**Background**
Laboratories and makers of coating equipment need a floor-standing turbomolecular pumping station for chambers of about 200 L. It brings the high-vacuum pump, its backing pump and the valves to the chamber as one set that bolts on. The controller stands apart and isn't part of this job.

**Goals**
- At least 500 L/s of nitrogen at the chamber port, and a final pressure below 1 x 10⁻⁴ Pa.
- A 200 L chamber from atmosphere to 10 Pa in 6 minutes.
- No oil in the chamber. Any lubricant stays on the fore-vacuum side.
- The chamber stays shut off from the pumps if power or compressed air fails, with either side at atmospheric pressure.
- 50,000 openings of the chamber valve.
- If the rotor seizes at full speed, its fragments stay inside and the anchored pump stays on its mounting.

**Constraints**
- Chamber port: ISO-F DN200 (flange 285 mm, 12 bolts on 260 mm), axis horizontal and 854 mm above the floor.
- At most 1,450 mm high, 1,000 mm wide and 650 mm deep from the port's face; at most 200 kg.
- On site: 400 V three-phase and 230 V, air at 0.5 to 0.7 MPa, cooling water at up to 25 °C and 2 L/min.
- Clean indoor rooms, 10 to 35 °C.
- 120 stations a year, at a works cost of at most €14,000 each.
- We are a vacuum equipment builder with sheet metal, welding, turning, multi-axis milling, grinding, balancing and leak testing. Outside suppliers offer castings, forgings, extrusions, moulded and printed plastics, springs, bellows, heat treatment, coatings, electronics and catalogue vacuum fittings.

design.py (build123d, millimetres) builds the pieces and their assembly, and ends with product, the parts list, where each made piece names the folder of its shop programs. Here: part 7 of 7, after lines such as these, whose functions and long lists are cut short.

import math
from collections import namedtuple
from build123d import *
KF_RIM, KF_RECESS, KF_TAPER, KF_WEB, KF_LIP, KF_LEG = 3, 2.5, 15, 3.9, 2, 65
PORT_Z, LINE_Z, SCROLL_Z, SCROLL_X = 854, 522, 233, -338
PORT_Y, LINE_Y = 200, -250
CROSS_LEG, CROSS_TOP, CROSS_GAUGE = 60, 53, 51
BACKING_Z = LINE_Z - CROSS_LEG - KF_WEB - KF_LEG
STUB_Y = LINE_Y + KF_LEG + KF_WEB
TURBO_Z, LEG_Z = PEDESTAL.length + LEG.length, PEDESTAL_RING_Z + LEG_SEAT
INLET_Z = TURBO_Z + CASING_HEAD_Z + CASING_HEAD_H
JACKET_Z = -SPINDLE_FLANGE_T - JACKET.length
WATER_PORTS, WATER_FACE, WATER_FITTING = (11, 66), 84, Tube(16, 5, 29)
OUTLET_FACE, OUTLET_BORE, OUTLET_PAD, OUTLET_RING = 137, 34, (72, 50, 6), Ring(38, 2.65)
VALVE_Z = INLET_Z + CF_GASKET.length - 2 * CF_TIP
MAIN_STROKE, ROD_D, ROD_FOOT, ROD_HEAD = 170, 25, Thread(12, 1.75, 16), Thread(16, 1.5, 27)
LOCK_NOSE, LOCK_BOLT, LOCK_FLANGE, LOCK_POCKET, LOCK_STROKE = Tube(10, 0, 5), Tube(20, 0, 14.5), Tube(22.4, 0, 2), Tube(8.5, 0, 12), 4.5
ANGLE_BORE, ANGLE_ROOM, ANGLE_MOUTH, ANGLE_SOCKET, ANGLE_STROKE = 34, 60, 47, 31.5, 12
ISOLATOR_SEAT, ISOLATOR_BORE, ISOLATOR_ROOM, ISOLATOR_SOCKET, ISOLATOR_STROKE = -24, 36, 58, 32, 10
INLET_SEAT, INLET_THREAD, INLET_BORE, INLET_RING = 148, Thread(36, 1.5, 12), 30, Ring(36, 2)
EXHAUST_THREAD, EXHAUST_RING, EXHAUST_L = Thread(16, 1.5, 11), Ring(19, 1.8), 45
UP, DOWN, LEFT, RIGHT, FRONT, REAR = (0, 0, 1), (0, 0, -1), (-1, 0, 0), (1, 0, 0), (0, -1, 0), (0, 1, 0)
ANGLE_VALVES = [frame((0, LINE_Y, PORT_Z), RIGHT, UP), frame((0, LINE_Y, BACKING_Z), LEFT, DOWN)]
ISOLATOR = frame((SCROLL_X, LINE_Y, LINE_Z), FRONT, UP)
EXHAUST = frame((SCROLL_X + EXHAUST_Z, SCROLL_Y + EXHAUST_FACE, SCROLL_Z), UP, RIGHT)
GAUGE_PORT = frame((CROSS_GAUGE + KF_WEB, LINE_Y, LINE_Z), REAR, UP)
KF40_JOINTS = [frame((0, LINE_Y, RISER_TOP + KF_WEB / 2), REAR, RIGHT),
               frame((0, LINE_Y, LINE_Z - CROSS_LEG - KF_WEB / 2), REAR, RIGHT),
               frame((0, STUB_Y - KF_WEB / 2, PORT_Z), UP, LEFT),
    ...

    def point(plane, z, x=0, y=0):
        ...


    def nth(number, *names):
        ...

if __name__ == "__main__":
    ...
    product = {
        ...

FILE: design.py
        "spec": {
            "size": [889, None, 1314],
            "grams": 157000,
            "rpm": 27000, "watts": 1300, "mbar": 3e-7, "bake_c": 120,
            "hot": {"Exhaust body-1": 60, "Scroll housing-1": 55},
            "vacuum": nth(1, "Valve shell", "Casing shell", "Turbo base", "Cross run", "Angle body", "Isolator body", "Scroll housing"),
            # the gas paths carry air from 1 bar absolute down to vacuum; the foreline's bore is the ring round the isolation valve's disc
            "flows": [
                {"of": "water", "bar": 4, "bore": 4, **{port: [WATER_FACE + 20, 0, TURBO_Z + JACKET_Z + z] for port, z in zip(("in", "out"), WATER_PORTS)}},
                {"of": "air", "bar": 1, "bore": 100, "in": [0, PORT_Y - 20, PORT_Z], "out": [0, 0, VALVE_Z + 50],
                 "open": {"end lock": LOCK_STROKE, "main valve": MAIN_STROKE}, "shut": {"end lock": 0, "main valve": 0}},
                {"of": "air", "bar": 1, "bore": 4, "in": [0, PORT_Y - 20, PORT_Z], "out": [SCROLL_X, LINE_Y, SCROLL_Z + INLET_SEAT],
                 "open": {"roughing valve": ANGLE_STROKE, "isolation valve": ISOLATOR_STROKE}, "shut": {"roughing valve": 0, "isolation valve": ISOLATOR_STROKE}},
                {"of": "air", "bar": 1, "bore": 4, "in": [0, -OUTLET_FACE, BACKING_Z], "out": [SCROLL_X, LINE_Y, SCROLL_Z + INLET_SEAT],
                 "open": {"backing valve": ANGLE_STROKE, "isolation valve": ISOLATOR_STROKE}, "shut": {"backing valve": ANGLE_STROKE, "isolation valve": 0}},
            ],
            "mates": [
                ["Chamber flange-1", "ISO-F200 flange", [0, PORT_Y, PORT_Z], REAR],
                ["Casing head-1", "CF200 flange", [0, 0, INLET_Z], UP],
                ["Valve foot-1", "CF200 flange", [0, 0, VALVE_Z], DOWN],
                ["Outlet stub-1", "KF40 flange", [0, STUB_Y, BACKING_Z], FRONT],
                ["Bypass stub-1", "KF40 flange", [0, STUB_Y, PORT_Z], FRONT],
                ["Inlet tube-1", "KF40 flange", [SCROLL_X, LINE_Y, LINE_Z - KF_LEG - KF_WEB], UP],
                ["Gauge branch-1", "KF25 flange", [CROSS_GAUGE, LINE_Y, LINE_Z], RIGHT],
                ["Gauge tube-1", "KF25 flange", point(GAUGE_PORT, 0), LEFT],
                ["Angle body-1", "KF40 flange", point(ANGLE_VALVES[0], -KF_LEG), REAR],
                ["Isolator body-1", "KF40 flange", point(ISOLATOR, -KF_LEG), RIGHT],
                ["KF40 centring ring-1", "KF40 ring"],
                ["KF40 fork half-1", "KF40 clamp", point(KF40_JOINTS[0], 0), UP],
                ["Exhaust body-1", "KF25 flange", point(EXHAUST, EXHAUST_L), REAR],
            ],
        },
    }
